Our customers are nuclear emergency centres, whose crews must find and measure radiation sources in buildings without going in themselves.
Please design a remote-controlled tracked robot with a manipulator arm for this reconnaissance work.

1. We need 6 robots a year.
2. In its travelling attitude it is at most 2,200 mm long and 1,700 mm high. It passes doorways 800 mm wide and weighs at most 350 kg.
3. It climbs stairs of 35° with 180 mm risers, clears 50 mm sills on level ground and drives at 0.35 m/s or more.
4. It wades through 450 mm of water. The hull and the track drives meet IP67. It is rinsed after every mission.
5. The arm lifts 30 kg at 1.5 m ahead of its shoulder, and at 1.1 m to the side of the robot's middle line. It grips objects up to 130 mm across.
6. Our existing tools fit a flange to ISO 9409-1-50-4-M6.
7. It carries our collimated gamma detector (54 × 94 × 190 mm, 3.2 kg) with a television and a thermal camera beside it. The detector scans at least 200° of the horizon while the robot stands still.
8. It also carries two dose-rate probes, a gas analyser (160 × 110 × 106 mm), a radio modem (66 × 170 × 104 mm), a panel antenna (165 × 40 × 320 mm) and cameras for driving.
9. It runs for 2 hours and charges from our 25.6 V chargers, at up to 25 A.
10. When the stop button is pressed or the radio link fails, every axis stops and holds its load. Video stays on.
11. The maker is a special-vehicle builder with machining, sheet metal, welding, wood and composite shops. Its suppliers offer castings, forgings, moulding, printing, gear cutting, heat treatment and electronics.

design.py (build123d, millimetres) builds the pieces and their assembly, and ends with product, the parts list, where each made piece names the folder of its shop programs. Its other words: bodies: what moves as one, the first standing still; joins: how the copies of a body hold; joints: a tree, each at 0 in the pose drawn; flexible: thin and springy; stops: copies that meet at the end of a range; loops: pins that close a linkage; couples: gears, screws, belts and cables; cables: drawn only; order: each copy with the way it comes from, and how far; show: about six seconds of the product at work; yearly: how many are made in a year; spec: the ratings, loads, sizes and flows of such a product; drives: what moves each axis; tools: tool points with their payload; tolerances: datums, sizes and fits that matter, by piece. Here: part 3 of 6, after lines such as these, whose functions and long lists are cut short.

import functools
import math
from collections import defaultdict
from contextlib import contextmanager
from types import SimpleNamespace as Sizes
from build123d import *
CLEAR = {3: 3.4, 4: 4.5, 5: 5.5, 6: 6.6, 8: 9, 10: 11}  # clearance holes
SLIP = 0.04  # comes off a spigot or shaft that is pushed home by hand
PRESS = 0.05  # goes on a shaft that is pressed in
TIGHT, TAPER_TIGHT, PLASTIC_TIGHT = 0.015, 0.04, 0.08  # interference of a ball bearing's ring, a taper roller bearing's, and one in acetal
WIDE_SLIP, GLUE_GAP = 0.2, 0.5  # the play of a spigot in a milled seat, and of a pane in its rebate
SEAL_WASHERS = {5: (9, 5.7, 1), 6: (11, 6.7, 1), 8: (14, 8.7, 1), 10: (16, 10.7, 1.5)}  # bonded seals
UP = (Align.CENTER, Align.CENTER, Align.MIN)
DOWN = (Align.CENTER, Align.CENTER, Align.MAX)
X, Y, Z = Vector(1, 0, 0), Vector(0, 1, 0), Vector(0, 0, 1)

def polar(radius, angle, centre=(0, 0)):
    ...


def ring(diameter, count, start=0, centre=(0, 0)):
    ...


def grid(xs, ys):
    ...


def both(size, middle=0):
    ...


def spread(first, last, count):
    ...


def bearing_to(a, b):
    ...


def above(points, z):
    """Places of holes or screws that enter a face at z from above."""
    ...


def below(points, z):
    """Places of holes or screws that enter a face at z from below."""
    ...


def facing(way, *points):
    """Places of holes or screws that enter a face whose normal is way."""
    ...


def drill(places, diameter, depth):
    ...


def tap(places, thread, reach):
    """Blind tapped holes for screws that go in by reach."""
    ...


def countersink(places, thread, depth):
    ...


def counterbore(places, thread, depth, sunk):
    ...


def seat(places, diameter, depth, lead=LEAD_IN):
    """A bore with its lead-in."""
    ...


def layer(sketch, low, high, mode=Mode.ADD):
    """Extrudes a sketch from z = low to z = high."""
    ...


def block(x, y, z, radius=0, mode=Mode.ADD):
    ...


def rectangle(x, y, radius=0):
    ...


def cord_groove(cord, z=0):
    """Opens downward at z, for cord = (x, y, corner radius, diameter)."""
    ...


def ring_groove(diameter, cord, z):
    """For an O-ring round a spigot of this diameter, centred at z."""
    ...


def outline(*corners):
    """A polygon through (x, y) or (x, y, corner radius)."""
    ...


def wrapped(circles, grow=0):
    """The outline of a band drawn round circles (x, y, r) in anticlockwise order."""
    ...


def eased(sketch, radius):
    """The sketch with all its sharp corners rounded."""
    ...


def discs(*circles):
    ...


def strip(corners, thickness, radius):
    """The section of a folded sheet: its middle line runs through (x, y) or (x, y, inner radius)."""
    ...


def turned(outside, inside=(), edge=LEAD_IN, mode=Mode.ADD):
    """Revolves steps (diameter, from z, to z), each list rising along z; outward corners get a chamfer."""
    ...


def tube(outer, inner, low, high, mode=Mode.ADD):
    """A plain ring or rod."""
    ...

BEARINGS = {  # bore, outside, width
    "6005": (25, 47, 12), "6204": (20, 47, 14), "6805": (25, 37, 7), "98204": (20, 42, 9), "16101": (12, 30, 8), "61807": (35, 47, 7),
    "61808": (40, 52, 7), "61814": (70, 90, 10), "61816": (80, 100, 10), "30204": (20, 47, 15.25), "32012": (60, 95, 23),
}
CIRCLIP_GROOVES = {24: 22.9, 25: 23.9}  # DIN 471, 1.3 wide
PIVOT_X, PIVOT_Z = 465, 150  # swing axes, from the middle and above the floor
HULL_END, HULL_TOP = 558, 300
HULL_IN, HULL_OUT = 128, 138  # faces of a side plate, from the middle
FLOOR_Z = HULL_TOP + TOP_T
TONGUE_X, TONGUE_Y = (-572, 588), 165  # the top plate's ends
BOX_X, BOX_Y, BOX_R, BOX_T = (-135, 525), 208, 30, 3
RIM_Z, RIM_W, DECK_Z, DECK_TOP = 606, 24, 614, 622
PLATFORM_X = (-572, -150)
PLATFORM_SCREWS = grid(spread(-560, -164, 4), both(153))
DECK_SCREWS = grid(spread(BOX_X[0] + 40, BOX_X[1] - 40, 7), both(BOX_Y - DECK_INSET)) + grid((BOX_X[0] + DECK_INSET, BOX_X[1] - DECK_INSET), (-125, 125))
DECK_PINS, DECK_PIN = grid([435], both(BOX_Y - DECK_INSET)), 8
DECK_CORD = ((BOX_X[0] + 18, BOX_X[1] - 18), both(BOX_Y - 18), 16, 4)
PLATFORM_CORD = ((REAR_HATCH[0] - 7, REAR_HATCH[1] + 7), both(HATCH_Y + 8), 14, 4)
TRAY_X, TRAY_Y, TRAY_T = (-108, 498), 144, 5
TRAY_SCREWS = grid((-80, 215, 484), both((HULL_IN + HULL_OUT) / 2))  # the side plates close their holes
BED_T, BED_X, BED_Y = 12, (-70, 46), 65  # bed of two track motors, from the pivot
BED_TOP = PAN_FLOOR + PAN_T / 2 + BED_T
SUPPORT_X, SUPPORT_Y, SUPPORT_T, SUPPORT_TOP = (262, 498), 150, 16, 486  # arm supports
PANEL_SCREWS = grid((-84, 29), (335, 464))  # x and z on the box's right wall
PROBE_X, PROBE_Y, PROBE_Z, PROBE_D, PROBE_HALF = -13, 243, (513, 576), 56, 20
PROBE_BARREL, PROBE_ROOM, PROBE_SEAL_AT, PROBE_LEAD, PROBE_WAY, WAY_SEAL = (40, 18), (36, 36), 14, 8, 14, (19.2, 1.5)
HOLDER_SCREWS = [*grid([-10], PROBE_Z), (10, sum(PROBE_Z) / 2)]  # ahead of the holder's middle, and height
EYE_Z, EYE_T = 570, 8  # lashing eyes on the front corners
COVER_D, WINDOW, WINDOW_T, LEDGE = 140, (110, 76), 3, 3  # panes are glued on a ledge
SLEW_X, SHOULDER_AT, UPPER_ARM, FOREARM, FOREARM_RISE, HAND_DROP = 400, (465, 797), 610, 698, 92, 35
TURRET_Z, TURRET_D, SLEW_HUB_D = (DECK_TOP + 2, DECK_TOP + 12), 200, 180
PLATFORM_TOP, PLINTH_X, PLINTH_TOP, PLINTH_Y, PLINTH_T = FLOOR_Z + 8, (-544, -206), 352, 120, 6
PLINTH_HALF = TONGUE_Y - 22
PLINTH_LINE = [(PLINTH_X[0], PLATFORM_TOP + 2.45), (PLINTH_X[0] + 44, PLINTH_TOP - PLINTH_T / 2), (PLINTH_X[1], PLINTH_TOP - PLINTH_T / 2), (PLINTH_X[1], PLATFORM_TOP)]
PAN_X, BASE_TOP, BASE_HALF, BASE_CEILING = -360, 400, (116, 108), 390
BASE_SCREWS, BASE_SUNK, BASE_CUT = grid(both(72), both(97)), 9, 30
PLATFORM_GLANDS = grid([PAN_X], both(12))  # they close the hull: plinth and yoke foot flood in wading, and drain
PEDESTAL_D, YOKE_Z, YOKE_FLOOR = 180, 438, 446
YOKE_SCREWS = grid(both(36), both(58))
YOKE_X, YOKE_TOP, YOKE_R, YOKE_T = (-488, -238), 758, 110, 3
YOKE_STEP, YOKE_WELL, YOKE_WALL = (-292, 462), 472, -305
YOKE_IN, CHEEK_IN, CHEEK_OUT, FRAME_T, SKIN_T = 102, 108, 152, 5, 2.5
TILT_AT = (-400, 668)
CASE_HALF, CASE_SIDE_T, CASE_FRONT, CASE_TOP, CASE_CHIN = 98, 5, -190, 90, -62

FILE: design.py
CASE_LINE = [(CASE_FRONT, CASE_TOP - 1.5), (CASE_TOP - 1.5, CASE_TOP - 1.5, 80), (CASE_TOP - 1.5, 1.5 - CASE_TOP, 80), (-100, 1.5 - CASE_TOP), (CASE_FRONT + 0.5, CASE_CHIN + 1.5)]
FACE_T, FACE_SCREWS = 5, grid((-87, 0, 87), (-51, 81)) + grid(both(87), [15])
LENSES, LENS_D, SLIT, SLIT_AT = [(-34, 0), (4, 0)], 28, (28, 76), (50, 8)  # seen from the rear
DETECTOR_SCREWS = grid(both(21, SLIT_AT[0]), both(40, SLIT_AT[1]))
BEZEL_T, BEZEL_LAP, SLIT_BEZEL, LENS_BEZEL = 3, 1, (54, 98), (72, 56)
BASE_COVER, BASE_COVER_T, BASE_COVER_Z = (120, 40), 1.5, (PLINTH_TOP + BASE_TOP) / 2
BASE_COVER_SCREWS = grid(both(BASE_COVER[0] / 2 - 6), both(BASE_COVER[1] / 2 - 6))
WORM_UNIT_SCREWS, WORM_UNIT_L, WORM_UNIT_OUT = grid(both(35), both(35)), 36, 10
TRUNNION_SEAT, TRUNNION_BORE, TRUNNION_Z = 24, 14, (89, 112)
HINGE_Z, HINGE_L = (500, 721), 36
RIM_VENT = facing(-X, (YOKE_X[0], 597, (CHEEK_OUT - CHEEK_IN) / 2))[0]  # purge port with its plug screw
DOOR_SCREWS = grid([CHEEK_OUT - 4], (490, 610, 730))
DOOR_HINGE_SCREWS, FRAME_HINGE_SCREWS = ([(x, z + s) for z in HINGE_Z for s in both(11)] for x in (22 - CHEEK_OUT, YOKE_X[1] - 12))
YOKE_LID_SCREWS = ([(YOKE_X[0] + 9, z) for z in spread(455, 640, 4)] + [polar(YOKE_R - 9, a, (YOKE_X[0] + YOKE_R, YOKE_TOP - YOKE_R)) for a in (150, 120)]
                   + grid((-370, -320), [YOKE_TOP - 9]) + grid([-274], spread(476, YOKE_TOP - 9, 5)) + grid((-420, -360, -305), [455]))


def make_platform():
    thickness = PLATFORM_TOP - FLOOR_Z
    with BuildPart() as platform:
        block(PLATFORM_X, both(TONGUE_Y), (0, thickness), 12)
        cord_groove(PLATFORM_CORD)
        drill(above(PLATFORM_GLANDS, thickness), 16, thickness)
        drill(above(PLATFORM_SCREWS, thickness), CLEAR[6], thickness)
    return platform.part


def make_plinth():
    with BuildPart() as plinth:
        layer(strip(PLINTH_LINE, PLINTH_T, 7), *both(PLINTH_HALF))
        for side in (-1, 1):
            block((PLINTH_X[0] + 52, PLINTH_X[1] - 14), (PLINTH_TOP - 10, PLINTH_TOP + 1), sorted((side * PLINTH_Y, side * TONGUE_Y)), mode=Mode.SUBTRACT)
        drill(facing(Y, *[(PAN_X + x, PLINTH_TOP, z) for x, z in BASE_SCREWS]), 6, PLINTH_T)
        drill(facing(Y, (PAN_X, PLINTH_TOP, 0)), 60, PLINTH_T)
    return plinth.part


def make_plinth_side():
    (x0, z0), (x1, _), (x2, _) = PLINTH_LINE[:3]
    top, lean = PLINTH_TOP - PLINTH_T, (x1 - x0) / (PLINTH_LINE[1][1] - z0)
    foot = x0 + PLINTH_T / 2 * math.hypot(1, lean) - (z0 - PLATFORM_TOP) * lean
    with BuildPart() as side:
        layer(outline((foot + 3 * lean, PLATFORM_TOP), (x2 - PLINTH_T / 2, PLATFORM_TOP), (x2 - PLINTH_T / 2, top, 7), (foot + (top - PLATFORM_TOP) * lean, top, 7), (foot + 3 * lean, PLATFORM_TOP + 3)), 0, PLINTH_T)
        drill(above(grid(both(90, PAN_X), [PLATFORM_TOP]), PLINTH_T), 10, PLINTH_T)  # drains
    return side.part

def make_pan_base():
    (x, y), cut = BASE_HALF, BASE_CUT
    corners = [(x, y - cut), (x - cut, y), (cut - x, y), (-x, y - cut)]
    with BuildPart() as base:
        layer(outline(*corners, *[(-u, -v) for u, v in corners]), PLINTH_TOP, BASE_TOP)
        turned([(BEARINGS["61816"][0] + TIGHT, BASE_TOP - 1, BASE_TOP + 12)])
        tube(86, 0, BASE_TOP, BASE_TOP + 2)
        block(both(x - 6), both(y - 21), (PLINTH_TOP, BASE_CEILING), 26, Mode.SUBTRACT)
        drill([Pos(0, 0, BASE_TOP + 12)], 54, BASE_TOP + 12 - BASE_CEILING)
        countersink(above(WORM_UNIT_SCREWS, BASE_TOP), 5, BASE_TOP - BASE_CEILING)
        counterbore(above(BASE_SCREWS, BASE_TOP), 6, BASE_TOP - PLINTH_TOP, BASE_SUNK)
        drill([BASE_SIDE], 16, 22)
        drill([BASE_REAR * place for place in above(BASE_COVER_SCREWS, 0)], 3, 6)
        tap([BASE_SIDE * place for place in above(BASE_COVER_SCREWS, 0)], 3, 4.5)
        drill(BASE_PLUGS, 6, 11)
    return base.part


BASE_REAR, BASE_SIDE = (Location(Plane((*at, BASE_COVER_Z), x_dir=Z.cross(way), z_dir=way)) for at, way in (((-BASE_HALF[0], 0), -X), ((0, -BASE_HALF[1]), -Y)))
BASE_GLAND = BASE_SIDE * Pos(0, 0, BASE_COVER_T)
BASE_PLUGS = [facing((u, v, 0), (u * (BASE_HALF[0] - BASE_CUT / 2), v * (BASE_HALF[1] - BASE_CUT / 2), BASE_COVER_Z))[0] for u, v in grid((-1, 1), (-1, 1))]  # flushing ports


def base_cover():
    block(both(BASE_COVER[0] / 2), both(BASE_COVER[1] / 2), (0, BASE_COVER_T), 3)
    drill(above(BASE_COVER_SCREWS, BASE_COVER_T), CLEAR[3], BASE_COVER_T)


def make_base_cover():
    with BuildPart() as cover:
        base_cover()
    return cover.part


def make_gland_plate():
    with BuildPart() as plate:
        base_cover()
        drill([Pos(0, 0, BASE_COVER_T)], 16.2, BASE_COVER_T)
    return plate.part


def make_worm_unit():
    """Worm gear motor with a hollow output; its face lies on z = 0."""
    with BuildPart() as case:
        with BuildPart(mode=Mode.PRIVATE) as motor:
            turned([(30, 40, 92), (24, 92, 104)], edge=1)
        with Locations(Pos(0, 26, -WORM_UNIT_L / 2) * Rot(0, -90, 0)):
            add(motor.part)
        block(both(42), both(42), (-WORM_UNIT_L, 0), 6)
        drill([Pos()], 50.4, WORM_UNIT_L)
        tube(62.4, 0, -24.2, -11.8, Mode.SUBTRACT)
        drill(above(WORM_UNIT_SCREWS, 0), 5, 14)
    return case.part


def make_worm_unit_output():
    with BuildPart() as output:
        turned([(50, -WORM_UNIT_L + 6, -24), (62, -24, -12), (50, -12, WORM_UNIT_OUT)], [(20, -WORM_UNIT_L + 6, WORM_UNIT_OUT)])
        drill(above(ring(36, 4, 45), WORM_UNIT_OUT), 5, 14)
        drill(above(ring(36, 4), WORM_UNIT_OUT), CLEAR[5], WORM_UNIT_L + WORM_UNIT_OUT)
    return output.part


def make_pedestal():
    low = BASE_TOP + 2
    with BuildPart() as pedestal:
        turned([(50, BASE_CEILING + WORM_UNIT_OUT, low), (PEDESTAL_D, low, YOKE_Z)], [(20, BASE_CEILING + WORM_UNIT_OUT, YOKE_Z)])
        tube(BEARINGS["61816"][1] - TIGHT, 50, low, low + 10, Mode.SUBTRACT)
        tube(95, 50, low, YOKE_Z - 12, Mode.SUBTRACT)
        tube(PEDESTAL_D - 10, 112, low, YOKE_Z - 10, Mode.SUBTRACT)
        drill(above(ring(36, 4, 45), YOKE_Z), CLEAR[5], YOKE_Z - BASE_TOP)
        drill(above(YOKE_SCREWS, YOKE_Z), 6, 10)
    return pedestal.part


def make_yoke_floor():
    with BuildPart() as floor:
        block((YOKE_X[0], YOKE_STEP[0]), both(CHEEK_OUT + FRAME_T), (YOKE_Z, YOKE_FLOOR))
        drill(above([(PAN_X + x, y) for x, y in YOKE_SCREWS], YOKE_FLOOR), CLEAR[6], YOKE_FLOOR - YOKE_Z)
        drill([Pos(PAN_X, 0, YOKE_FLOOR)], 50, YOKE_FLOOR - YOKE_Z)
    return floor.part


def make_yoke_core():
    half = YOKE_T / 2
    line = [(YOKE_X[0] + half, YOKE_FLOOR), (YOKE_X[0] + half, YOKE_WELL - half), (YOKE_WALL + half, YOKE_WELL - half), (YOKE_WALL + half, YOKE_TOP - half), (YOKE_X[1], YOKE_TOP - half)]
    with BuildPart() as core:
        layer(strip(line, YOKE_T, 3), -CHEEK_IN, CHEEK_IN)
        drill(facing(Y, *[(PAN_X + x, YOKE_WELL, -y) for x, y in YOKE_SCREWS]), 12, YOKE_T)  # for the key
    return core.part


def yoke_cheek():
    layer(outline((YOKE_X[0], YOKE_WELL), (YOKE_WALL, YOKE_WELL, 3), (YOKE_WALL, YOKE_TOP), (YOKE_X[0], YOKE_TOP, YOKE_R)), 0, CHEEK_IN - YOKE_IN)


def make_yoke_cheek_right():
    thickness = CHEEK_IN - YOKE_IN
    with BuildPart() as cheek:
        yoke_cheek()
        drill(above([TILT_AT], thickness), 52, thickness)
        countersink(below([(TILT_AT[0] + x, TILT_AT[1] + y) for x, y in WORM_UNIT_SCREWS], 0), 5, thickness)
    return cheek.part


def make_yoke_cheek_left():
    with BuildPart() as cheek:
        yoke_cheek()
        drill(above([TILT_AT], CHEEK_IN - YOKE_IN), BEARINGS["6805"][1] - TIGHT, CHEEK_IN - YOKE_IN)
    return cheek.part


def make_yoke_rim():
    half = YOKE_T / 2
    with BuildPart() as rim:
        layer(strip([(YOKE_X[0] + half, YOKE_FLOOR), (YOKE_X[0] + half, YOKE_TOP - half), (YOKE_X[1], YOKE_TOP - half)], YOKE_T, YOKE_R - YOKE_T), 0, CHEEK_OUT - CHEEK_IN)
        drill([RIM_VENT], 6, YOKE_T)
    return rim.part


def make_yoke_sill():
    x, z = YOKE_STEP[0] - YOKE_T / 2, YOKE_STEP[1] + YOKE_T / 2
    with BuildPart() as sill:
        layer(strip([(x, YOKE_FLOOR), (x, z), (YOKE_X[1], z)], YOKE_T, 3), -CHEEK_OUT, CHEEK_OUT)
    return sill.part


def yoke_side(inset, front):
    return outline((YOKE_X[0] + inset, YOKE_FLOOR + inset), (YOKE_STEP[0] - inset, YOKE_FLOOR + inset), (YOKE_STEP[0] - inset, YOKE_STEP[1] + inset), (front, YOKE_STEP[1] + inset),
                   (front, YOKE_TOP - inset), (YOKE_X[0] + inset, YOKE_TOP - inset, YOKE_R - inset))


def make_yoke_frame():
    with BuildPart() as frame:
        layer(yoke_side(0, YOKE_X[1]), 0, FRAME_T)
        layer(yoke_side(18, -283), 0, FRAME_T, Mode.SUBTRACT)
        drill(above(YOKE_LID_SCREWS, FRAME_T), 3, FRAME_T)
        drill(above(FRAME_HINGE_SCREWS, FRAME_T), 3, FRAME_T)
    return frame.part


def make_yoke_lid():
    with BuildPart() as lid:
        layer(yoke_side(3, -266), 0, SKIN_T)
        drill(above(YOKE_LID_SCREWS, SKIN_T), CLEAR[3], SKIN_T)
    return lid.part


def make_door_frame():
    """Seen from the front: x is the robot's y."""
    with BuildPart() as frame:
        block(both(CHEEK_OUT + FRAME_T), (YOKE_STEP[1], YOKE_TOP), (0, FRAME_T))
        block(both(CHEEK_OUT - 14), (YOKE_STEP[1] + 18, YOKE_TOP - 18), (0, FRAME_T), 10, Mode.SUBTRACT)
        drill(above(DOOR_SCREWS, FRAME_T), 4, FRAME_T)
    return frame.part


def make_door():
    with BuildPart() as door:
        block(both(CHEEK_OUT + FRAME_T), (YOKE_STEP[1], YOKE_TOP), (0, 3), 2)
        drill(above(DOOR_SCREWS, 3), CLEAR[4], 3)
        drill(above(DOOR_HINGE_SCREWS, 3), 3, 3)
    return door.part


def make_door_hinge():
    """Folded round the corner: the side's face lies on y = 0, the door's on x = 0."""
    with BuildPart() as hinge:
        block((-28, 1.5), (-1.5, 0), both(HINGE_L / 2))
        block((0, 1.5), (0, 34), both(HINGE_L / 2))
        with Locations((2.5, -2.5)):
            Cylinder(3.4, HINGE_L)
        drill(facing(-Y, *[(-20, -1.5, z) for z in both(11)]), CLEAR[3], 1.5)
        drill(facing(X, *[(1.5, 27, z) for z in both(11)]), CLEAR[3], 1.5)
    return hinge.part


def make_case_wrap():
    with BuildPart() as wrap:
        layer(strip(CASE_LINE, 3, 6), *both(CASE_HALF - CASE_SIDE_T))
    return wrap.part


def case_side():
    layer(outline((CASE_FRONT, CASE_TOP), (CASE_TOP, CASE_TOP, 83), (CASE_TOP, -CASE_TOP, 83), (-100, -CASE_TOP, 9), (CASE_FRONT, CASE_CHIN)), 0, CASE_SIDE_T)


def make_case_side_right():
    with BuildPart() as side:
        case_side()
        drill(above(ring(36, 4), CASE_SIDE_T), 5, CASE_SIDE_T)
    return side.part


def make_case_side_left():
    with BuildPart() as side:
        case_side()
        drill([Pos(0, 0, CASE_SIDE_T)], TRUNNION_SEAT, CASE_SIDE_T)
    return side.part


def make_tilt_trunnion():
    low, high = TRUNNION_Z
    wall, end = CASE_HALF - CASE_SIDE_T, YOKE_IN + BEARINGS["6805"][2]
    with BuildPart() as trunnion:
        turned([(TRUNNION_SEAT - SLIP, low, wall), (TRUNNION_SEAT + PRESS, wall, CASE_HALF), (25, CASE_HALF, end), (28.5, end, high)], [(TRUNNION_BORE, low, high)])
        tube(30, CIRCLIP_GROOVES[TRUNNION_SEAT], wall - 1.3, wall, Mode.SUBTRACT)
    return trunnion.part


def make_face_frame():
    with BuildPart() as frame:
        block(both(CASE_HALF - CASE_SIDE_T), (CASE_CHIN + 4, CASE_TOP - 3), (-6, 0))
        block(both(81), (CASE_CHIN + 17, CASE_TOP - 15), (-6, 0), 4, Mode.SUBTRACT)
        drill(above(FACE_SCREWS, 0), 4, 6)
    return frame.part


def lens_screws(lens):
    return grid([lens[0]], both(21, lens[1]))


CAMERA_SCREWS = [point for lens in LENSES for point in lens_screws(lens)]


def make_face_plate():
    with BuildPart() as face:
        block(both(CASE_HALF), (CASE_CHIN, CASE_TOP), (0, FACE_T), 6)
        for ledge, depth in ((0, WINDOW_T), (LEDGE, FACE_T)):
            drill(above(LENSES, FACE_T), LENS_D - 2 * ledge, depth)
            block(both(SLIT[0] / 2 - ledge, SLIT_AT[0]), both(SLIT[1] / 2 - ledge, SLIT_AT[1]), (FACE_T - depth, FACE_T), 3.5, Mode.SUBTRACT)
        countersink(above(FACE_SCREWS, FACE_T), 4, FACE_T)
        drill(above(DETECTOR_SCREWS, FACE_T), CLEAR[4], FACE_T)
        drill(above(CAMERA_SCREWS, FACE_T), CLEAR[3], FACE_T)
    return face.part


def make_slit_bezel():
    with BuildPart() as bezel:
        block(both(SLIT_BEZEL[0] / 2, SLIT_AT[0]), both(SLIT_BEZEL[1] / 2, SLIT_AT[1]), (0, BEZEL_T), 4)
        block(both(SLIT[0] / 2 - BEZEL_LAP, SLIT_AT[0]), both(SLIT[1] / 2 - BEZEL_LAP, SLIT_AT[1]), (0, BEZEL_T), 3, Mode.SUBTRACT)
        countersink(above(DETECTOR_SCREWS, BEZEL_T), 4, BEZEL_T)
    return bezel.part


def make_lens_bezel():
    with BuildPart() as bezel:
        block(both(LENS_BEZEL[0] / 2, (LENSES[0][0] + LENSES[1][0]) / 2), both(LENS_BEZEL[1] / 2), (0, BEZEL_T), 14)
        drill(above(LENSES, BEZEL_T), LENS_D - 2 * BEZEL_LAP, BEZEL_T)
        countersink(above(CAMERA_SCREWS, BEZEL_T), 3, BEZEL_T)
    return bezel.part


def make_slit_window():
    with BuildPart() as pane:
        block(both((SLIT[0] - GLUE_GAP) / 2), both((SLIT[1] - GLUE_GAP) / 2), (0, WINDOW_T), 3.5)
    return pane.part


def make_gamma_detector():
    with BuildPart() as detector:
        block(both(27), both(47), (-90, 0), 4)
        block(both(8), both(30), (-40, 0), mode=Mode.SUBTRACT)  # collimator
        turned([(44, -190, -89)], edge=1)
        drill(above(grid(both(21), both(40)), 0), 4, 10)
    return detector.part


def make_head_camera():
    with BuildPart() as camera:
        block(both(17), both(26), (-80, 0), 4)
        drill([Pos()], 24, 3)
        drill(above(lens_screws((0, 0)), 0), 3, 10)
    return camera.part


# ======================================================================================================================
# Deck, mast, cameras, instruments and electrics
# ======================================================================================================================
MAST_AT, MAST_TUBE, MAST_WALL, MAST_KNEE, MAST_LEAN = (-76, -30), 40, 2, 750, 30
UPRIGHT_X, UPRIGHT_Z, MAST_FOOT_T, MAST_CAP_T = -245, (850, 1218), 6, 10
MAST_SCREWS = grid(both(24, MAST_AT[0]), both(32, MAST_AT[1]))
PANEL, PANEL_AT, PANEL_BOLTS, SLEEVE_D = (165, 40, 320), (-238, 1046), (1080, 1170), 10
SHELF_Z, SHELF_T, MAST_CAMERA_X = 912, 8, -445
MAST_CABLE, CLIP_T, CLIP_W, CLIP_REACH = 8, 1.5, 12, 11  # two clips hold the panel's cable on the mast, above the head's sweep
UPRIGHT_CLIP, STRUT_CLIP = (0, 25), (CLIP_REACH / 2, 85)  # their screws, across and along each tube
CAMERAS = [("mast camera", (MAST_CAMERA_X, MAST_AT[1], SHELF_Z), 220, 0), ("right camera", (196, -150, DECK_TOP), -62, -8), ("left camera", (55, 140, DECK_TOP), 50, 0)]
CAMERA_FEET, CAMERA_BASE, CAMERA_AXIS, CAMERA_SIDE, CAMERA_FRONT = grid(both(38), [0]), 66, 122, 34, 68
ANALYSER_AT, ANALYSER, MODEM_AT, MODEM = (92, -8), (160, 110, 106), (222, 22), (66, 170, 104)
ANALYSER_CASE, ANALYSER_FEET, MODEM_FEET = 54, grid(both(18), both(62)), grid([0], both(92))
POST_AT, POST = (238, 160), (30, 268)
REST_BUFFER, BUFFER_STUD = (30, 15), 12  # the folded arm, slewed by 45 degrees, sinks 3 into it
DECK_GLANDS = [(-92, -104), (-30, -120), (-40, 120), (-84, 36), (470, -140)]
BATTERY, BATTERY_X, TRAY_TOP = (138, 229, 208), (-10, 128), FLOOR_Z + TRAY_T
FRAME_SCREWS, BATTERY_FRAME_T, BATTERY_MIDDLE, BATTERY_TOP = grid((-91, 209), both(50)), 6, sum(BATTERY_X) / 2, TRAY_TOP + BATTERY[2]
# Each strap hooks into the stay behind its battery, and has a thumb screw just inside the hatch
STRAP_X, STRAP_Y, STRAP_W, STRAP_T, STAY_T, STRAP_PAD = both(34, BATTERY_MIDDLE), 131, 30, 2, 3, (26, 120, 3)
STRAP_FOOT, STRAP_TOP, STRAP_LEG = TRAY_TOP + BATTERY_FRAME_T, BATTERY_TOP + 0.85 * STRAP_PAD[2], BATTERY[1] / 2 + 1
SHIELD_X, SHIELD_Y, SHIELD_TOP, SHIELD_T = (252, 456), 108, 450, 3  # open toward the batteries, where a hand reaches the plugs
EDGE_STRIP = (1.5, 10, 12)  # it lines the box's mouth, where the cables pass: wall, depth, and its ends' height above the plate
SHIELD_SCREWS = grid((272, 436), both(SHIELD_Y + 15))
RACK, RACK_Y, RACK_FEET = (160, 50, 88), both(72), grid(both(88), [0])
RACK_T, RACK_END, RACK_SCREWS = 6, SHIELD_X[1] + 10, grid([238], both(120))  # the plate that slides out with racks, board and shielding box
RACK_Z, CLEAT_T, CLEAT_SCREWS = TRAY_TOP + RACK_T, 11, grid([RACK_END + 10], both(35))
BOARD, BOARD_AT, BOARD_HOLES, STANDOFF = (136, 86), (326, 0), grid(both(63), both(38)), 12
BOARD_PLUGS = {"supply": (60, 16), "racks": (30, 37), "stop": (-62, 19), "coil": (-62, -19), "hand camera": (-12, -37)}
BOARD_PORTS = dict(zip(("right camera", "mast", "analyser", "left camera", "modem", "lower probe", "upper probe", "head"), grid((-53, -39), spread(-28.5, 28.5, 4))))
CONVERTER_AT, CONVERTER_FEET = (422, 0), grid([0], both(38))
TRAY_WAYS, WAY_D = grid([236], (-90, -30, 30, 90)), 28
MOTOR_CABLE = 11  # three phases of 2.5 mm2, the brake's pair and the resolver's three
FEED_Y, FEED_Z = SHIELD_Y - EDGE_STRIP[0] - 4.5, 418  # the battery's cables enter the shielding box against its edge strip, under the motors' cables
SHIELD_MIDDLE, ARM_PLUGS_X = sum(SHIELD_X) / 2, 326
FUSE_PANEL_T, CONTACTOR_AT, FUSE_AT, BLOCK_AT, SWITCHGEAR_FEET = 6, (-48, 400), (2, 400), (29, 400), grid([0], both(32))


def shifted(points, by):
    return [(x + by[0], y + by[1]) for x, y in points]


def make_deck():
    thickness = DECK_TOP - DECK_Z
    with BuildPart() as deck:
        block((BOX_X[0] - 5, BOX_X[1] + 5), both(BOX_Y + 5), (0, thickness), BOX_R + 5)
        cord_groove(DECK_CORD)
        seat(below([(SLEW_X, 0)], 0), SLEW_HUB_D + 1, thickness, 1.2)
        drill(above(DECK_PINS, thickness), DECK_PIN, thickness)
        countersink(above(DECK_SCREWS, thickness), 6, thickness)
        drill(above(MAST_SCREWS, thickness), 6, thickness)
        drill(above(shifted(ANALYSER_FEET, ANALYSER_AT) + shifted(MODEM_FEET, MODEM_AT), thickness), 5, thickness)
        drill(above([foot for _, at, *_ in CAMERAS[1:] for foot in shifted(CAMERA_FEET, at)], thickness), 5, thickness)
        drill(above([POST_AT], thickness), CLEAR[8], thickness)
        drill(above(DECK_GLANDS, thickness), 16, thickness)
    return deck.part


def make_rest_post():
    with BuildPart() as post:
        block(both(POST[0] / 2), both(POST[0] / 2), (0, POST[1]))
        tap(below([(0, 0)], 0), 8, 17)
        tap([Pos(0, 0, POST[1])], 8, BUFFER_STUD)
    return post.part


def make_rest_buffer():
    with BuildPart() as buffer:
        turned([(8, -BUFFER_STUD, 0), (REST_BUFFER[0], 0, REST_BUFFER[1])], edge=1)
    return buffer.part


def make_mast_foot():
    with BuildPart() as foot:
        block(both(34), both(42), (0, MAST_FOOT_T), 6)
        drill(above(shifted(MAST_SCREWS, (-MAST_AT[0], -MAST_AT[1])), MAST_FOOT_T), CLEAR[6], MAST_FOOT_T)
        drill([Pos(0, 0, MAST_FOOT_T)], 8, MAST_FOOT_T)
    return foot.part


def mast_tube(length, start=0, end=0):
    """Square tube along z; a mitre moves the cut by its tangent times x."""
    with BuildPart(mode=Mode.PRIVATE) as stock:
        block(both(MAST_TUBE / 2), both(MAST_TUBE / 2), (-MAST_TUBE, length + MAST_TUBE), 2 * MAST_WALL)
        block(both(MAST_TUBE / 2 - MAST_WALL), both(MAST_TUBE / 2 - MAST_WALL), (-MAST_TUBE, length + MAST_TUBE), MAST_WALL, Mode.SUBTRACT)
        split(bisect_by=Plane((0, 0, 0), z_dir=(-math.tan(math.radians(start)), 0, 1)))
        split(bisect_by=Plane((0, 0, length), z_dir=(math.tan(math.radians(end)), 0, -1)))
    add(stock.part)


MAST_POST_L = MAST_KNEE - DECK_TOP - MAST_FOOT_T
MAST_STRUT_L = (MAST_AT[0] - UPRIGHT_X - MAST_TUBE / 2) / math.sin(math.radians(MAST_LEAN))


def clip_screw(at):
    return facing(-Y, (at[0], -MAST_TUBE / 2, at[1]))


def make_cable_clip():
    """Its screw stands on the origin, and the cable runs along z."""
    loop = (-CLIP_REACH, MAST_CABLE / 2 + CLIP_T)
    with BuildPart() as clip:
        layer(discs((*loop, loop[1])), *both(CLIP_W / 2))
        block((-CLIP_REACH, 5), (0, 2), both(CLIP_W / 2))
        drill(above([loop], CLIP_W / 2), MAST_CABLE, CLIP_W)
        drill(facing(Y, (0, 2, 0)), CLEAR[4], 2)
    return clip.part


def make_mast_post():
    with BuildPart() as post:
        mast_tube(MAST_POST_L, end=MAST_LEAN / 2)
    return post.part


def make_mast_strut():
    with BuildPart() as strut:
        mast_tube(MAST_STRUT_L, -MAST_LEAN / 2, 90 - MAST_LEAN)
        drill(clip_screw(STRUT_CLIP), 4, MAST_WALL)
    return strut.part


def make_mast_upright():
    with BuildPart() as upright:
        mast_tube(UPRIGHT_Z[1] - UPRIGHT_Z[0])
        bolts = facing(Y, *[(0, MAST_TUBE / 2, z - UPRIGHT_Z[0]) for z in PANEL_BOLTS])
        drill(bolts, CLEAR[6], MAST_TUBE)
        drill(bolts, SLEEVE_D + 0.2, MAST_WALL)
        drill(clip_screw(UPRIGHT_CLIP), 4, MAST_WALL)
    return upright.part


def make_mast_cap():
    with BuildPart() as cap:
        block(both(MAST_TUBE / 2), both(MAST_TUBE / 2), (0, MAST_CAP_T), 4)
        drill([Pos(0, 0, MAST_CAP_T)], 10, MAST_CAP_T)
    return cap.part


def make_camera_shelf():
    face = UPRIGHT_X - MAST_TUBE / 2 - SHELF_T / 2
    with BuildPart() as shelf:
        layer(strip([(MAST_CAMERA_X - 48, SHELF_Z - SHELF_T / 2), (face, SHELF_Z - SHELF_T / 2), (face, SHELF_Z + 100)], SHELF_T, 2 * SHELF_T), *both(15))
        drill(facing(Y, *[(MAST_CAMERA_X + x, SHELF_Z, 0) for x, _ in CAMERA_FEET]), 5, SHELF_T)
    return shelf.part


def make_panel_antenna():
    """Its back lies on z = 0."""
    with BuildPart() as panel:
        block(both(PANEL[0] / 2), both(PANEL[2] / 2), (0, PANEL[1]), 8)
        fillet(panel.edges().group_by(Axis.Z)[-1], 5)
        drill(PANEL_THREADS, 6, 14)
        drill(above(grid(both(PANEL[0] / 2 - 11), (-140, -50, 50, 140)), PANEL[1]), 6, 2)  # sunk screws of the radome
    return panel.part


PANEL_THREADS = below([(UPRIGHT_X - PANEL_AT[0], z - PANEL_AT[1]) for z in PANEL_BOLTS], 0)


def make_whip_antenna():
    with BuildPart() as whip:
        turned([(10, -8, 0), (22, 0, 14), (13, 14, 120), (10, 120, 178)], edge=1.5)
    return whip.part


def make_camera_base():
    with BuildPart() as base:
        block(both(30), both(34), (0, CAMERA_BASE), 4)
        block(both(45), both(12), (0, 4), 4)
        drill(above(CAMERA_FEET, 4), CLEAR[5], 4)
        drill([Pos(0, 0, CAMERA_BASE)], 24.4, 8)
        tube(36.4, 0, CAMERA_BASE - 14.2, CAMERA_BASE - 7.8, Mode.SUBTRACT)
    return base.part


def make_camera_column():
    with BuildPart() as column:
        turned([(36, CAMERA_BASE - 14, CAMERA_BASE - 8), (24, CAMERA_BASE - 8, CAMERA_BASE + 3)], edge=0)
        block(both(30), both(28), (CAMERA_BASE + 2, CAMERA_AXIS + 38), 4)
        chamfer(column.edges().group_by(Axis.Z)[-1], 3)
        drill(facing(-Y, (0, -28, CAMERA_AXIS)), 22.4, 8)
        drill(facing(-Y, (0, -20.2, CAMERA_AXIS)), 30.4, 6.4)
    return column.part


def make_camera_flange():
    """The tilt output; the camera seats on z = 0."""
    with BuildPart() as flange:
        turned([(30, 28 - CAMERA_SIDE - 14, 28 - CAMERA_SIDE - 8), (22, 28 - CAMERA_SIDE - 8, 0)], edge=0)
        drill(above(grid(both(6), [0]), 0), 3, 9)
    return flange.part


def make_camera():
    """Looks along x; its side lies on z = 0 and y is up."""
    with BuildPart() as camera:
        block((-36, CAMERA_FRONT), (-14, 32), (0, 42), 3)
        drill(facing(X, (CAMERA_FRONT, 9, 21)), 32, 3)
        counterbore(above(grid(both(6), [0]), 42), 3, 42, 13)
        drill(HOOD_SCREWS, 3, 7)
    return camera.part


HOOD_SCREWS = facing(Y, (-10, 32, 21), (50, 32, 21))


def make_camera_hood():
    with BuildPart() as hood:
        extrude(Plane.ZY.offset(40) * strip([(-2.5, 14), (-2.5, 32.75), (44.5, 32.75), (44.5, -8)], 1.5, 1.5), CAMERA_FRONT + 62, dir=X)
        drill([place * Pos(0, 0, 1.5) for place in HOOD_SCREWS], CLEAR[3], 1.5)
    return hood.part


def instrument(size, feet, height):
    """A closed case with a foot strip for each screw."""
    block(both(size[0] / 2), both(size[1] / 2), (0, height), 4)
    for x, y in feet:
        layer(wrapped([(x, y, 7), (x * 0.7, y * 0.7, 7)]), 0, 3)
    drill(above(feet, 3), CLEAR[5], 3)


def make_gas_analyser():
    intake, outlet = facing(-Y, *[(ANALYSER[0] / 2 - x, -ANALYSER[1] / 2, 28) for x in (22, 76)])
    with BuildPart() as analyser:
        instrument(ANALYSER, ANALYSER_FEET, ANALYSER_CASE)
        with Locations(intake):  # its filter has a dished lid
            Cylinder(24, 22, align=UP)
        drill([intake * Pos(0, 0, 22)], 38, 4)
        with Locations(intake):
            Cylinder(9, 44, align=UP)
        with Locations(outlet):
            Cylinder(10, 6, align=UP)
            Cylinder(5, 18, align=UP)
        drill([intake * Pos(0, 0, 44), outlet * Pos(0, 0, 18)], 6, 12)
    return analyser.part


def make_analyser_hood():
    low = ANALYSER_CASE
    with BuildPart() as hood:
        block(both(ANALYSER[0] / 2 + 3), both(ANALYSER[1] / 2 + 1), (low, low + 14), 4)
        block(both(ANALYSER[0] / 2), both(ANALYSER[1] / 2 - 2), (low + 14, ANALYSER[2]), 4)
        chamfer(hood.edges().group_by(Axis.Z)[-1], 2)
    return hood.part


def make_radio_modem():
    with BuildPart() as modem:
        instrument(MODEM, MODEM_FEET, MODEM[2])
    return modem.part


PROBES = [(sum(PROBE_Z) / 2 - z, PROBE_Y - BOX_Y) for z in PROBE_Z]  # their axes in the holder
PROBE_SCREWS = facing(Y, *[(x, y + PROBE_D / 2, PROBE_HALF - 6) for x, y in PROBES])


def make_probe_holder():
    """Along z; the wall lies on y = 0 and x runs downward."""
    stand, ways = PROBE_Y - BOX_Y, facing(-Y, *[(x, 0, -PROBE_LEAD) for x, _ in PROBES])
    with BuildSketch() as shape:
        add(discs(*[(*axis, PROBE_D / 2) for axis in PROBES]))
        add(rectangle(both(47), (0, stand + 17), 2))
    with BuildPart() as holder:
        layer(eased(shape.sketch, 5.5), *both(PROBE_HALF))
        seat(above(PROBES, PROBE_HALF), *PROBE_BARREL)
        drill(above(PROBES, PROBE_HALF), *PROBE_ROOM)
        tap(facing(-Y, *[(sum(PROBE_Z) / 2 - z, 0, -x) for x, z in HOLDER_SCREWS]), 5, 8)
        drill(PROBE_SCREWS, 5, 9)
        drill(ways, PROBE_WAY, stand - 10)
        drill(ways, *WAY_SEAL)
    return holder.part


def make_dose_probe():
    """Its barrel has a groove for an O-ring, and ends in a male M8 connector."""
    barrel, length = PROBE_BARREL
    with BuildPart() as probe:
        turned([(barrel - 0.1, -length, 0), (48, 0, 12), (30, 12, 44)], edge=1)
        ring_groove(barrel, 2, -PROBE_SEAL_AT)
        tube(8, 0, -length - 6, -length)
    return probe.part


def make_probe_plug():
    """It stands on the probe's end; the lead leaves toward -y."""
    reach = PROBE_HALF + PROBE_LEAD - PROBE_BARREL[1]
    with BuildPart() as plug:
        turned([(10, -reach - 5, 0)])
        with Locations(Pos(0, 0, -reach) * Rot(90, 0, 0)):
            Cylinder(3.5, 14, align=UP)
        drill([Pos()], 8, 6)
    return plug.part


def make_lashing_eye():
    with BuildPart() as eye:
        layer(outline((0, -22), (38, -22, 20), (38, 22, 20), (0, 22)), *both(EYE_T / 2))
        drill([Pos(18, 0, EYE_T / 2)], 24, EYE_T)
    return eye.part


def make_nut(thread, flats, height):
    with BuildPart() as nut:
        with BuildSketch():
            RegularPolygon(flats / 2, 6, major_radius=False)
            Circle(thread / 2, mode=Mode.SUBTRACT)
        extrude(amount=height)
    return nut.part


def make_stop_button():
    with BuildPart() as button:
        turned([(22, -44, 0), (30, 0, 12), (20, 12, 18), (40, 18, 32)], edge=2)
    return button.part


def make_isolator():
    with BuildPart() as switch:
        turned([(44, -40, -BOX_T), (22, -BOX_T, 9), (19, 9, 26)], edge=1)
        for side in (-1, 1):
            block((side * 3, side * 10), both(10), (12, 26), mode=Mode.SUBTRACT)
        with Locations(*below(grid([0], both(12)), -40)):
            Cylinder(4, 10, align=UP)
    return switch.part


def make_charge_socket():
    with BuildPart() as body:
        turned([(22, -24, 0), (28, 0, 4), (26, 4, 18)], edge=1)
    return body.part


def make_tray():
    with BuildPart() as tray:
        block(TRAY_X, both(TRAY_Y), (0, TRAY_T), 8)
        drill(above(TRAY_SCREWS, TRAY_T), CLEAR[5], TRAY_T)
        drill(above(FRAME_SCREWS + RACK_SCREWS + CLEAT_SCREWS, TRAY_T), 5, TRAY_T)
        drill(above(grid(STRAP_X, both(STRAP_Y)), TRAY_T), CLEAR[6], TRAY_T)
        drill(above(TRAY_WAYS, TRAY_T), WAY_D, TRAY_T)
    return tray.part


def make_rack_plate():
    ear, width = RACK_SCREWS[0][0] - 10, SHIELD_Y + 25
    half = [(SHIELD_X[0], SHIELD_Y, 4), (ear, SHIELD_Y, 4), (ear, width, 4), (RACK_END, width, 6)]
    with BuildPart() as plate:
        layer(outline(*half, *[(x, -y, radius) for x, y, radius in half[::-1]]), 0, RACK_T)
        racks = [foot for y in RACK_Y for foot in shifted(RACK_FEET, (SHIELD_MIDDLE, y))]
        drill(above(SHIELD_SCREWS + racks + shifted(CONVERTER_FEET, CONVERTER_AT), RACK_T), 5, RACK_T)
        drill(above(shifted(BOARD_HOLES, BOARD_AT), RACK_T), 3, RACK_T)
        drill(above(RACK_SCREWS, RACK_T), CLEAR[5], RACK_T)
    return plate.part


def make_rack_cleat():
    """The rack plate's far edge slides under its lip."""
    with BuildPart() as cleat:
        block((RACK_END - 6, RACK_END + 18), both(45), (0, CLEAT_T), 3)
        block((RACK_END - 6, RACK_END + 1), both(45), (0, RACK_T + 0.4), mode=Mode.SUBTRACT)
        drill(above(CLEAT_SCREWS, CLEAT_T), CLEAR[5], CLEAT_T)
    return cleat.part


def make_grommet():
    with BuildPart() as grommet:
        turned([(WAY_D + 1.6, -2, 0), (WAY_D, 0, TRAY_T), (WAY_D + 3, TRAY_T, TRAY_T + 2)], [(WAY_D - 4, -2, TRAY_T + 2)])
    return grommet.part


def make_battery():
    with BuildPart() as battery:
        block(both(BATTERY[0] / 2), both(BATTERY[1] / 2), (0, BATTERY[2]), 5)
        with Locations(*above(grid([0], both(92)), BATTERY[2])):
            Cylinder(8, 8, align=UP)
    return battery.part


def make_battery_frame():
    length, width = BATTERY[0] + 0.5, BATTERY[1] / 2 + 0.5
    with BuildPart() as frame:
        block(both(length + 22, BATTERY_MIDDLE), both(width + 12), (0, BATTERY_FRAME_T), 6)
        block((STRAP_X[0] - STRAP_W, STRAP_X[1] + STRAP_W), both(TRAY_Y), (0, BATTERY_FRAME_T), 6)
        block(both(length, BATTERY_MIDDLE), both(width), (0, BATTERY_FRAME_T), 4, Mode.SUBTRACT)
        drill(above(FRAME_SCREWS, BATTERY_FRAME_T), CLEAR[5], BATTERY_FRAME_T)
        drill(above(grid(STRAP_X, both(STRAP_Y)), BATTERY_FRAME_T), 5, BATTERY_FRAME_T)
    return frame.part


def make_battery_stay():
    """Along z; x is the robot's y."""
    leg, foot = -STRAP_LEG - STAY_T / 2, STRAP_FOOT + STAY_T / 2
    with BuildPart() as stay:
        layer(strip([(-TRAY_Y, foot), (leg, foot), (leg, STRAP_TOP + 16)], STAY_T, 3), STRAP_X[0] - STRAP_W, STRAP_X[1] + STRAP_W)
        drill(facing(Y, *[(-STRAP_Y, STRAP_FOOT + STAY_T, x) for x in STRAP_X]), CLEAR[5], STAY_T)
        for x in STRAP_X:
            block((-TRAY_Y, 0), (STRAP_TOP - 4, STRAP_TOP + STRAP_T), both(STRAP_W / 2 + 1, x), mode=Mode.SUBTRACT)
    return stay.part


def make_battery_strap():
    """Along z; x is the robot's y."""
    leg, top, foot = STRAP_LEG + STRAP_T / 2, STRAP_TOP + STRAP_T / 2, STRAP_FOOT + STRAP_T / 2
    with BuildPart() as strap:
        layer(strip([(-STRAP_Y, top), (leg, top), (leg, foot), (TRAY_Y, foot)], STRAP_T, 2), *both(STRAP_W / 2))
        drill(facing(Y, (STRAP_Y, STRAP_FOOT + STRAP_T, 0)), CLEAR[5], STRAP_T)
    return strap.part


def make_strap_pad():
    with BuildPart() as pad:
        block(both(STRAP_PAD[0] / 2), both(STRAP_PAD[1] / 2), (-STRAP_PAD[2], 0))
    return pad.part


def make_thumb_screw():
    with BuildPart() as screw:
        turned([(5, -10, 0), (10, 0, 7.5), (20, 7.5, 11.5)])
    return screw.part


def make_shield_cover():
    """Along z; x is the robot's y."""
    y, top, foot = SHIELD_Y + SHIELD_T / 2, SHIELD_TOP - SHIELD_T / 2, RACK_Z + SHIELD_T / 2
    with BuildPart() as cover:
        layer(strip([(-y - 22, foot), (-y, foot), (-y, top), (y, top), (y, foot), (y + 22, foot)], SHIELD_T, 3), *SHIELD_X)
        drill(facing(Y, *[(y, RACK_Z + SHIELD_T, x) for x, y in SHIELD_SCREWS]), CLEAR[5], SHIELD_T)
        drill(facing(Y, (0, SHIELD_TOP, SLEW_X)), 60, SHIELD_T)  # the arm's plugs pass
    return cover.part


def make_edge_strip():
    """A rubber channel, mitred round the cover's corners. Along z; x is the robot's y."""
    wall, depth, rise = EDGE_STRIP
    y, top, back = SHIELD_Y + SHIELD_T / 2, SHIELD_TOP - SHIELD_T / 2, SHIELD_X[0] - wall
    line = [(-y, RACK_Z + rise), (-y, top), (y, top), (y, RACK_Z + rise)]
    with BuildPart() as channel:
        layer(strip(line, SHIELD_T + 2 * wall, 3 - wall), back, back + depth)
        layer(strip(line, SHIELD_T, 3), SHIELD_X[0], back + depth, Mode.SUBTRACT)
    return channel.part


def make_shield_end():
    with BuildPart() as end:
        top = SHIELD_TOP - SHIELD_T
        layer(outline((-SHIELD_Y, RACK_Z + 1), (SHIELD_Y, RACK_Z + 1), (SHIELD_Y, top, 3), (-SHIELD_Y, top, 3)), 0, SHIELD_T)
        block(both(96), (top - 34, top - 8), (0, SHIELD_T), 10, Mode.SUBTRACT)  # air way
    return end.part


def make_servo_rack():
    with BuildPart() as rack:
        instrument(RACK, RACK_FEET, RACK[2])
        with Locations(*[(x, y, RACK[2] / 2) for x, y in grid(spread(-63, 63, 10), both(RACK[1] / 2))]):
            Box(6, 8, RACK[2] - 16, mode=Mode.SUBTRACT)
    return rack.part


def make_converter():
    with BuildPart() as converter:
        instrument((50, 60), CONVERTER_FEET, 32)
    return converter.part


def make_control_board():
    with BuildPart() as board:
        block(both(BOARD[0] / 2), both(BOARD[1] / 2), (0, 1.6))
        drill(above(BOARD_HOLES, 1.6), 3.2, 1.6)
    return board.part


def make_standoff():
    with BuildPart() as standoff:
        with BuildSketch():
            RegularPolygon(2.75, 6, major_radius=False)
        extrude(amount=STANDOFF)
        Cylinder(1.5, 4, align=DOWN)
        drill([Pos(0, 0, STANDOFF)], 3, 7)
    return standoff.part

def make_fuse_panel():
    (rear, low), (front, high) = PANEL_SCREWS[0], PANEL_SCREWS[-1]
    with BuildPart() as panel:
        block((rear - 12, front + 12), (low - 12, high + 12), (0, FUSE_PANEL_T), 8)
        drill(above(PANEL_SCREWS, FUSE_PANEL_T), 6, FUSE_PANEL_T)
        drill(above([foot for at in (CONTACTOR_AT, FUSE_AT, BLOCK_AT) for foot in shifted(SWITCHGEAR_FEET, at)], FUSE_PANEL_T), 5, FUSE_PANEL_T)
    return panel.part


def make_switchgear(width, height):
    """A contactor, fuse holder or fuse block with two studs."""
    with BuildPart() as case:
        instrument((width, 48), SWITCHGEAR_FEET, height)
        with Locations(*above(grid([0], both(14)), height)):
            Cylinder(4, 10, align=UP)
    return case.part


# ======================================================================================================================
# Where every copy goes, on which body, and in what order
# ======================================================================================================================
PLACES, BODIES = defaultdict(list), defaultdict(list, hull=[])
JOINS, JOINTS, COUPLES, LOOPS, STOPS, DRIVES, ORDER, CABLES = [], [], [], [], [], [], [[]], []
UPRIGHT = Location(Plane.XZ)  # x forward, y up, z to the robot's right
FLIP = Rot(180, 0, 0)


def point_of(frame, point=(0, 0, 0)):
    return [round(v, 3) for v in (frame * Pos(*point)).position]


def way_of(frame, way=Z):
    return [round(v, 6) for v in (frame * Pos(way)).position - frame.position]


def copy(piece, body, place):
    PLACES[piece].append(place)
    BODIES[body].append(name := f"{piece}-{len(PLACES[piece])}")
    return name


def step(names, frame, way=Z, travel=60, **how):
    ORDER[-1].append({"put": list(names), **(how or {"from": way_of(frame, way), "travel": travel})})
    return names


def fit(piece, body, frame, place=Pos(), way=Z, travel=60, **how):
    """One copy at frame * place, which comes from way in that frame."""
    return step([copy(piece, body, frame * place)], frame, way, travel, **how)[0]


def fit_all(piece, body, frame, places, way=Z, travel=60):
    return step([copy(piece, body, frame * place) for place in places], frame, way, travel)


def fit_unit(frame, way, travel, *parts):
    """The parts (piece, body, place) of one bought unit."""
    return step([copy(piece, body, frame * place) for piece, body, place in parts], frame, way, travel)


def fit_bearing(name, outer, inner, frame, z, way=Z, travel=60):
    return fit_unit(frame, way, travel, (f"Bearing {name} outer", outer, Pos(0, 0, z)), (f"Bearing {name} inner", inner, Pos(0, 0, z)))


def screws(kind, thread, length, body, frame, places, clear=2):
    sets = defaultdict(list)
    for place in places:
        sets[tuple(way_of(frame * place))].append(copy(f"{kind} screw M{thread}x{length}", body, frame * place))
    for way, names in sets.items():
        ORDER[-1].append({"put": names, "from": list(way), "travel": length + clear})
    return [name for names in sets.values() for name in names]


@contextmanager
def aside(name, frame, way=Z, travel=200, **how):
    """What is fitted inside is built on the bench first."""
    ORDER.append([])
    yield
    steps = ORDER.pop()
    ORDER[-1].append({"group": name, "steps": steps})
    step(["@" + name], frame, way, travel, **how)


def join(how, piece, *others):
    JOINS.extend([piece, other, how] for other in others)


def hinge(body, on, frame, limits=None, way=Z, **more):
    JOINTS.append({"name": body, "type": "hinge", "on": on, "moves": body, "at": point_of(frame), "axis": way_of(frame, way), **({"range": list(limits)} if limits else {}), **more})


def couple(follows, drive, between, **how):
    COUPLES.append({"follows": follows, "drive": drive, "between": list(between), **how})


def drive(joint, motor, rated, peak, speed, brake=True, **more):
    """A drive without a brake is held by its own worm or lead screw."""
    DRIVES.append({"joint": joint, "by": list(motor), "rated": rated, "peak": peak, "speed": speed, "brake": brake, **more})


def sealed_screws(thread, length, frame, places, body="hull", clear=2):
    """Cap screws on bonded seals, which lie on the places."""
    step([copy(f"Bonded seal M{thread}", body, frame * place) for place in places], frame * places[0], travel=max(20, clear))
    screws("Cap", thread, length, body, frame, [place * Pos(0, 0, SEAL_WASHERS[thread][2]) for place in places], clear)


def copies(piece, shape):
    return [place * shape for place in PLACES[piece]]


WORLD = Pos()
CORNERS = [("front right", 1, -1), ("front left", 1, 1), ("rear right", -1, -1), ("rear left", -1, 1)]


def weld_hull():
    right = fit("Hull side", "hull", UPRIGHT, Pos(0, 0, HULL_IN))
    pans = [fit("Hull pan", "hull", WORLD, Rot(0, 0, turn) * UPRIGHT, Y, 300) for turn in (0, 180)]
    beds = [fit("Motor bed", "hull", WORLD, Rot(0, 0, turn) * Pos(PIVOT_X, 0, BED_TOP - BED_T), Y, 300) for turn in (0, 180)]
    left = fit("Hull side", "hull", UPRIGHT, Pos(0, 0, -HULL_OUT), -Z)
    top = fit("Hull top", "hull", WORLD, Pos(0, 0, HULL_TOP))
    supports = fit_all("Arm support", "hull", WORLD, [Pos(0, y + SUPPORT_T / 2, FLOOR_Z) * UPRIGHT for y in both(SUPPORT_Y + SUPPORT_T / 2)])
    walls = [fit("Box wall right", "hull", WORLD, way=-Y, travel=260)]
    with aside("left wall", WORLD, Y, 260):
        walls.append(fit("Box wall left", "hull", WORLD))
        join("weld", walls[1], fit("Service frame", "hull", UPRIGHT, Pos(0, 0, BOX_T - BOX_Y), travel=240))
    rim = fit("Box rim", "hull", WORLD, Pos(0, 0, RIM_Z))
    for pan, bed in zip(pans, beds):  # TIG throughout
        join("weld", pan, right, left, bed, top)
    join("weld", *pans)
    join("weld", *walls)
    join("weld", top, right, left, *supports, *walls)
    join("weld", rim, *walls)
    for wall, side in zip(walls, (-1, 1)):
        corner = Pos(BOX_X[1] - BOX_R, side * (BOX_Y - BOX_R), EYE_Z) * Rot(0, 0, side * 30)
        join("weld", wall, fit("Lashing eye", "hull", corner * Pos(BOX_R, 0, 0) * UPRIGHT, way=X))


def meshing(angle, teeth, centre, other_teeth, other_centre):
    """The angle of a gear that meshes with one standing at angle."""
    line = bearing_to(centre, other_centre)
    return line + 180 - (angle - line) * teeth / other_teeth + 180 / other_teeth
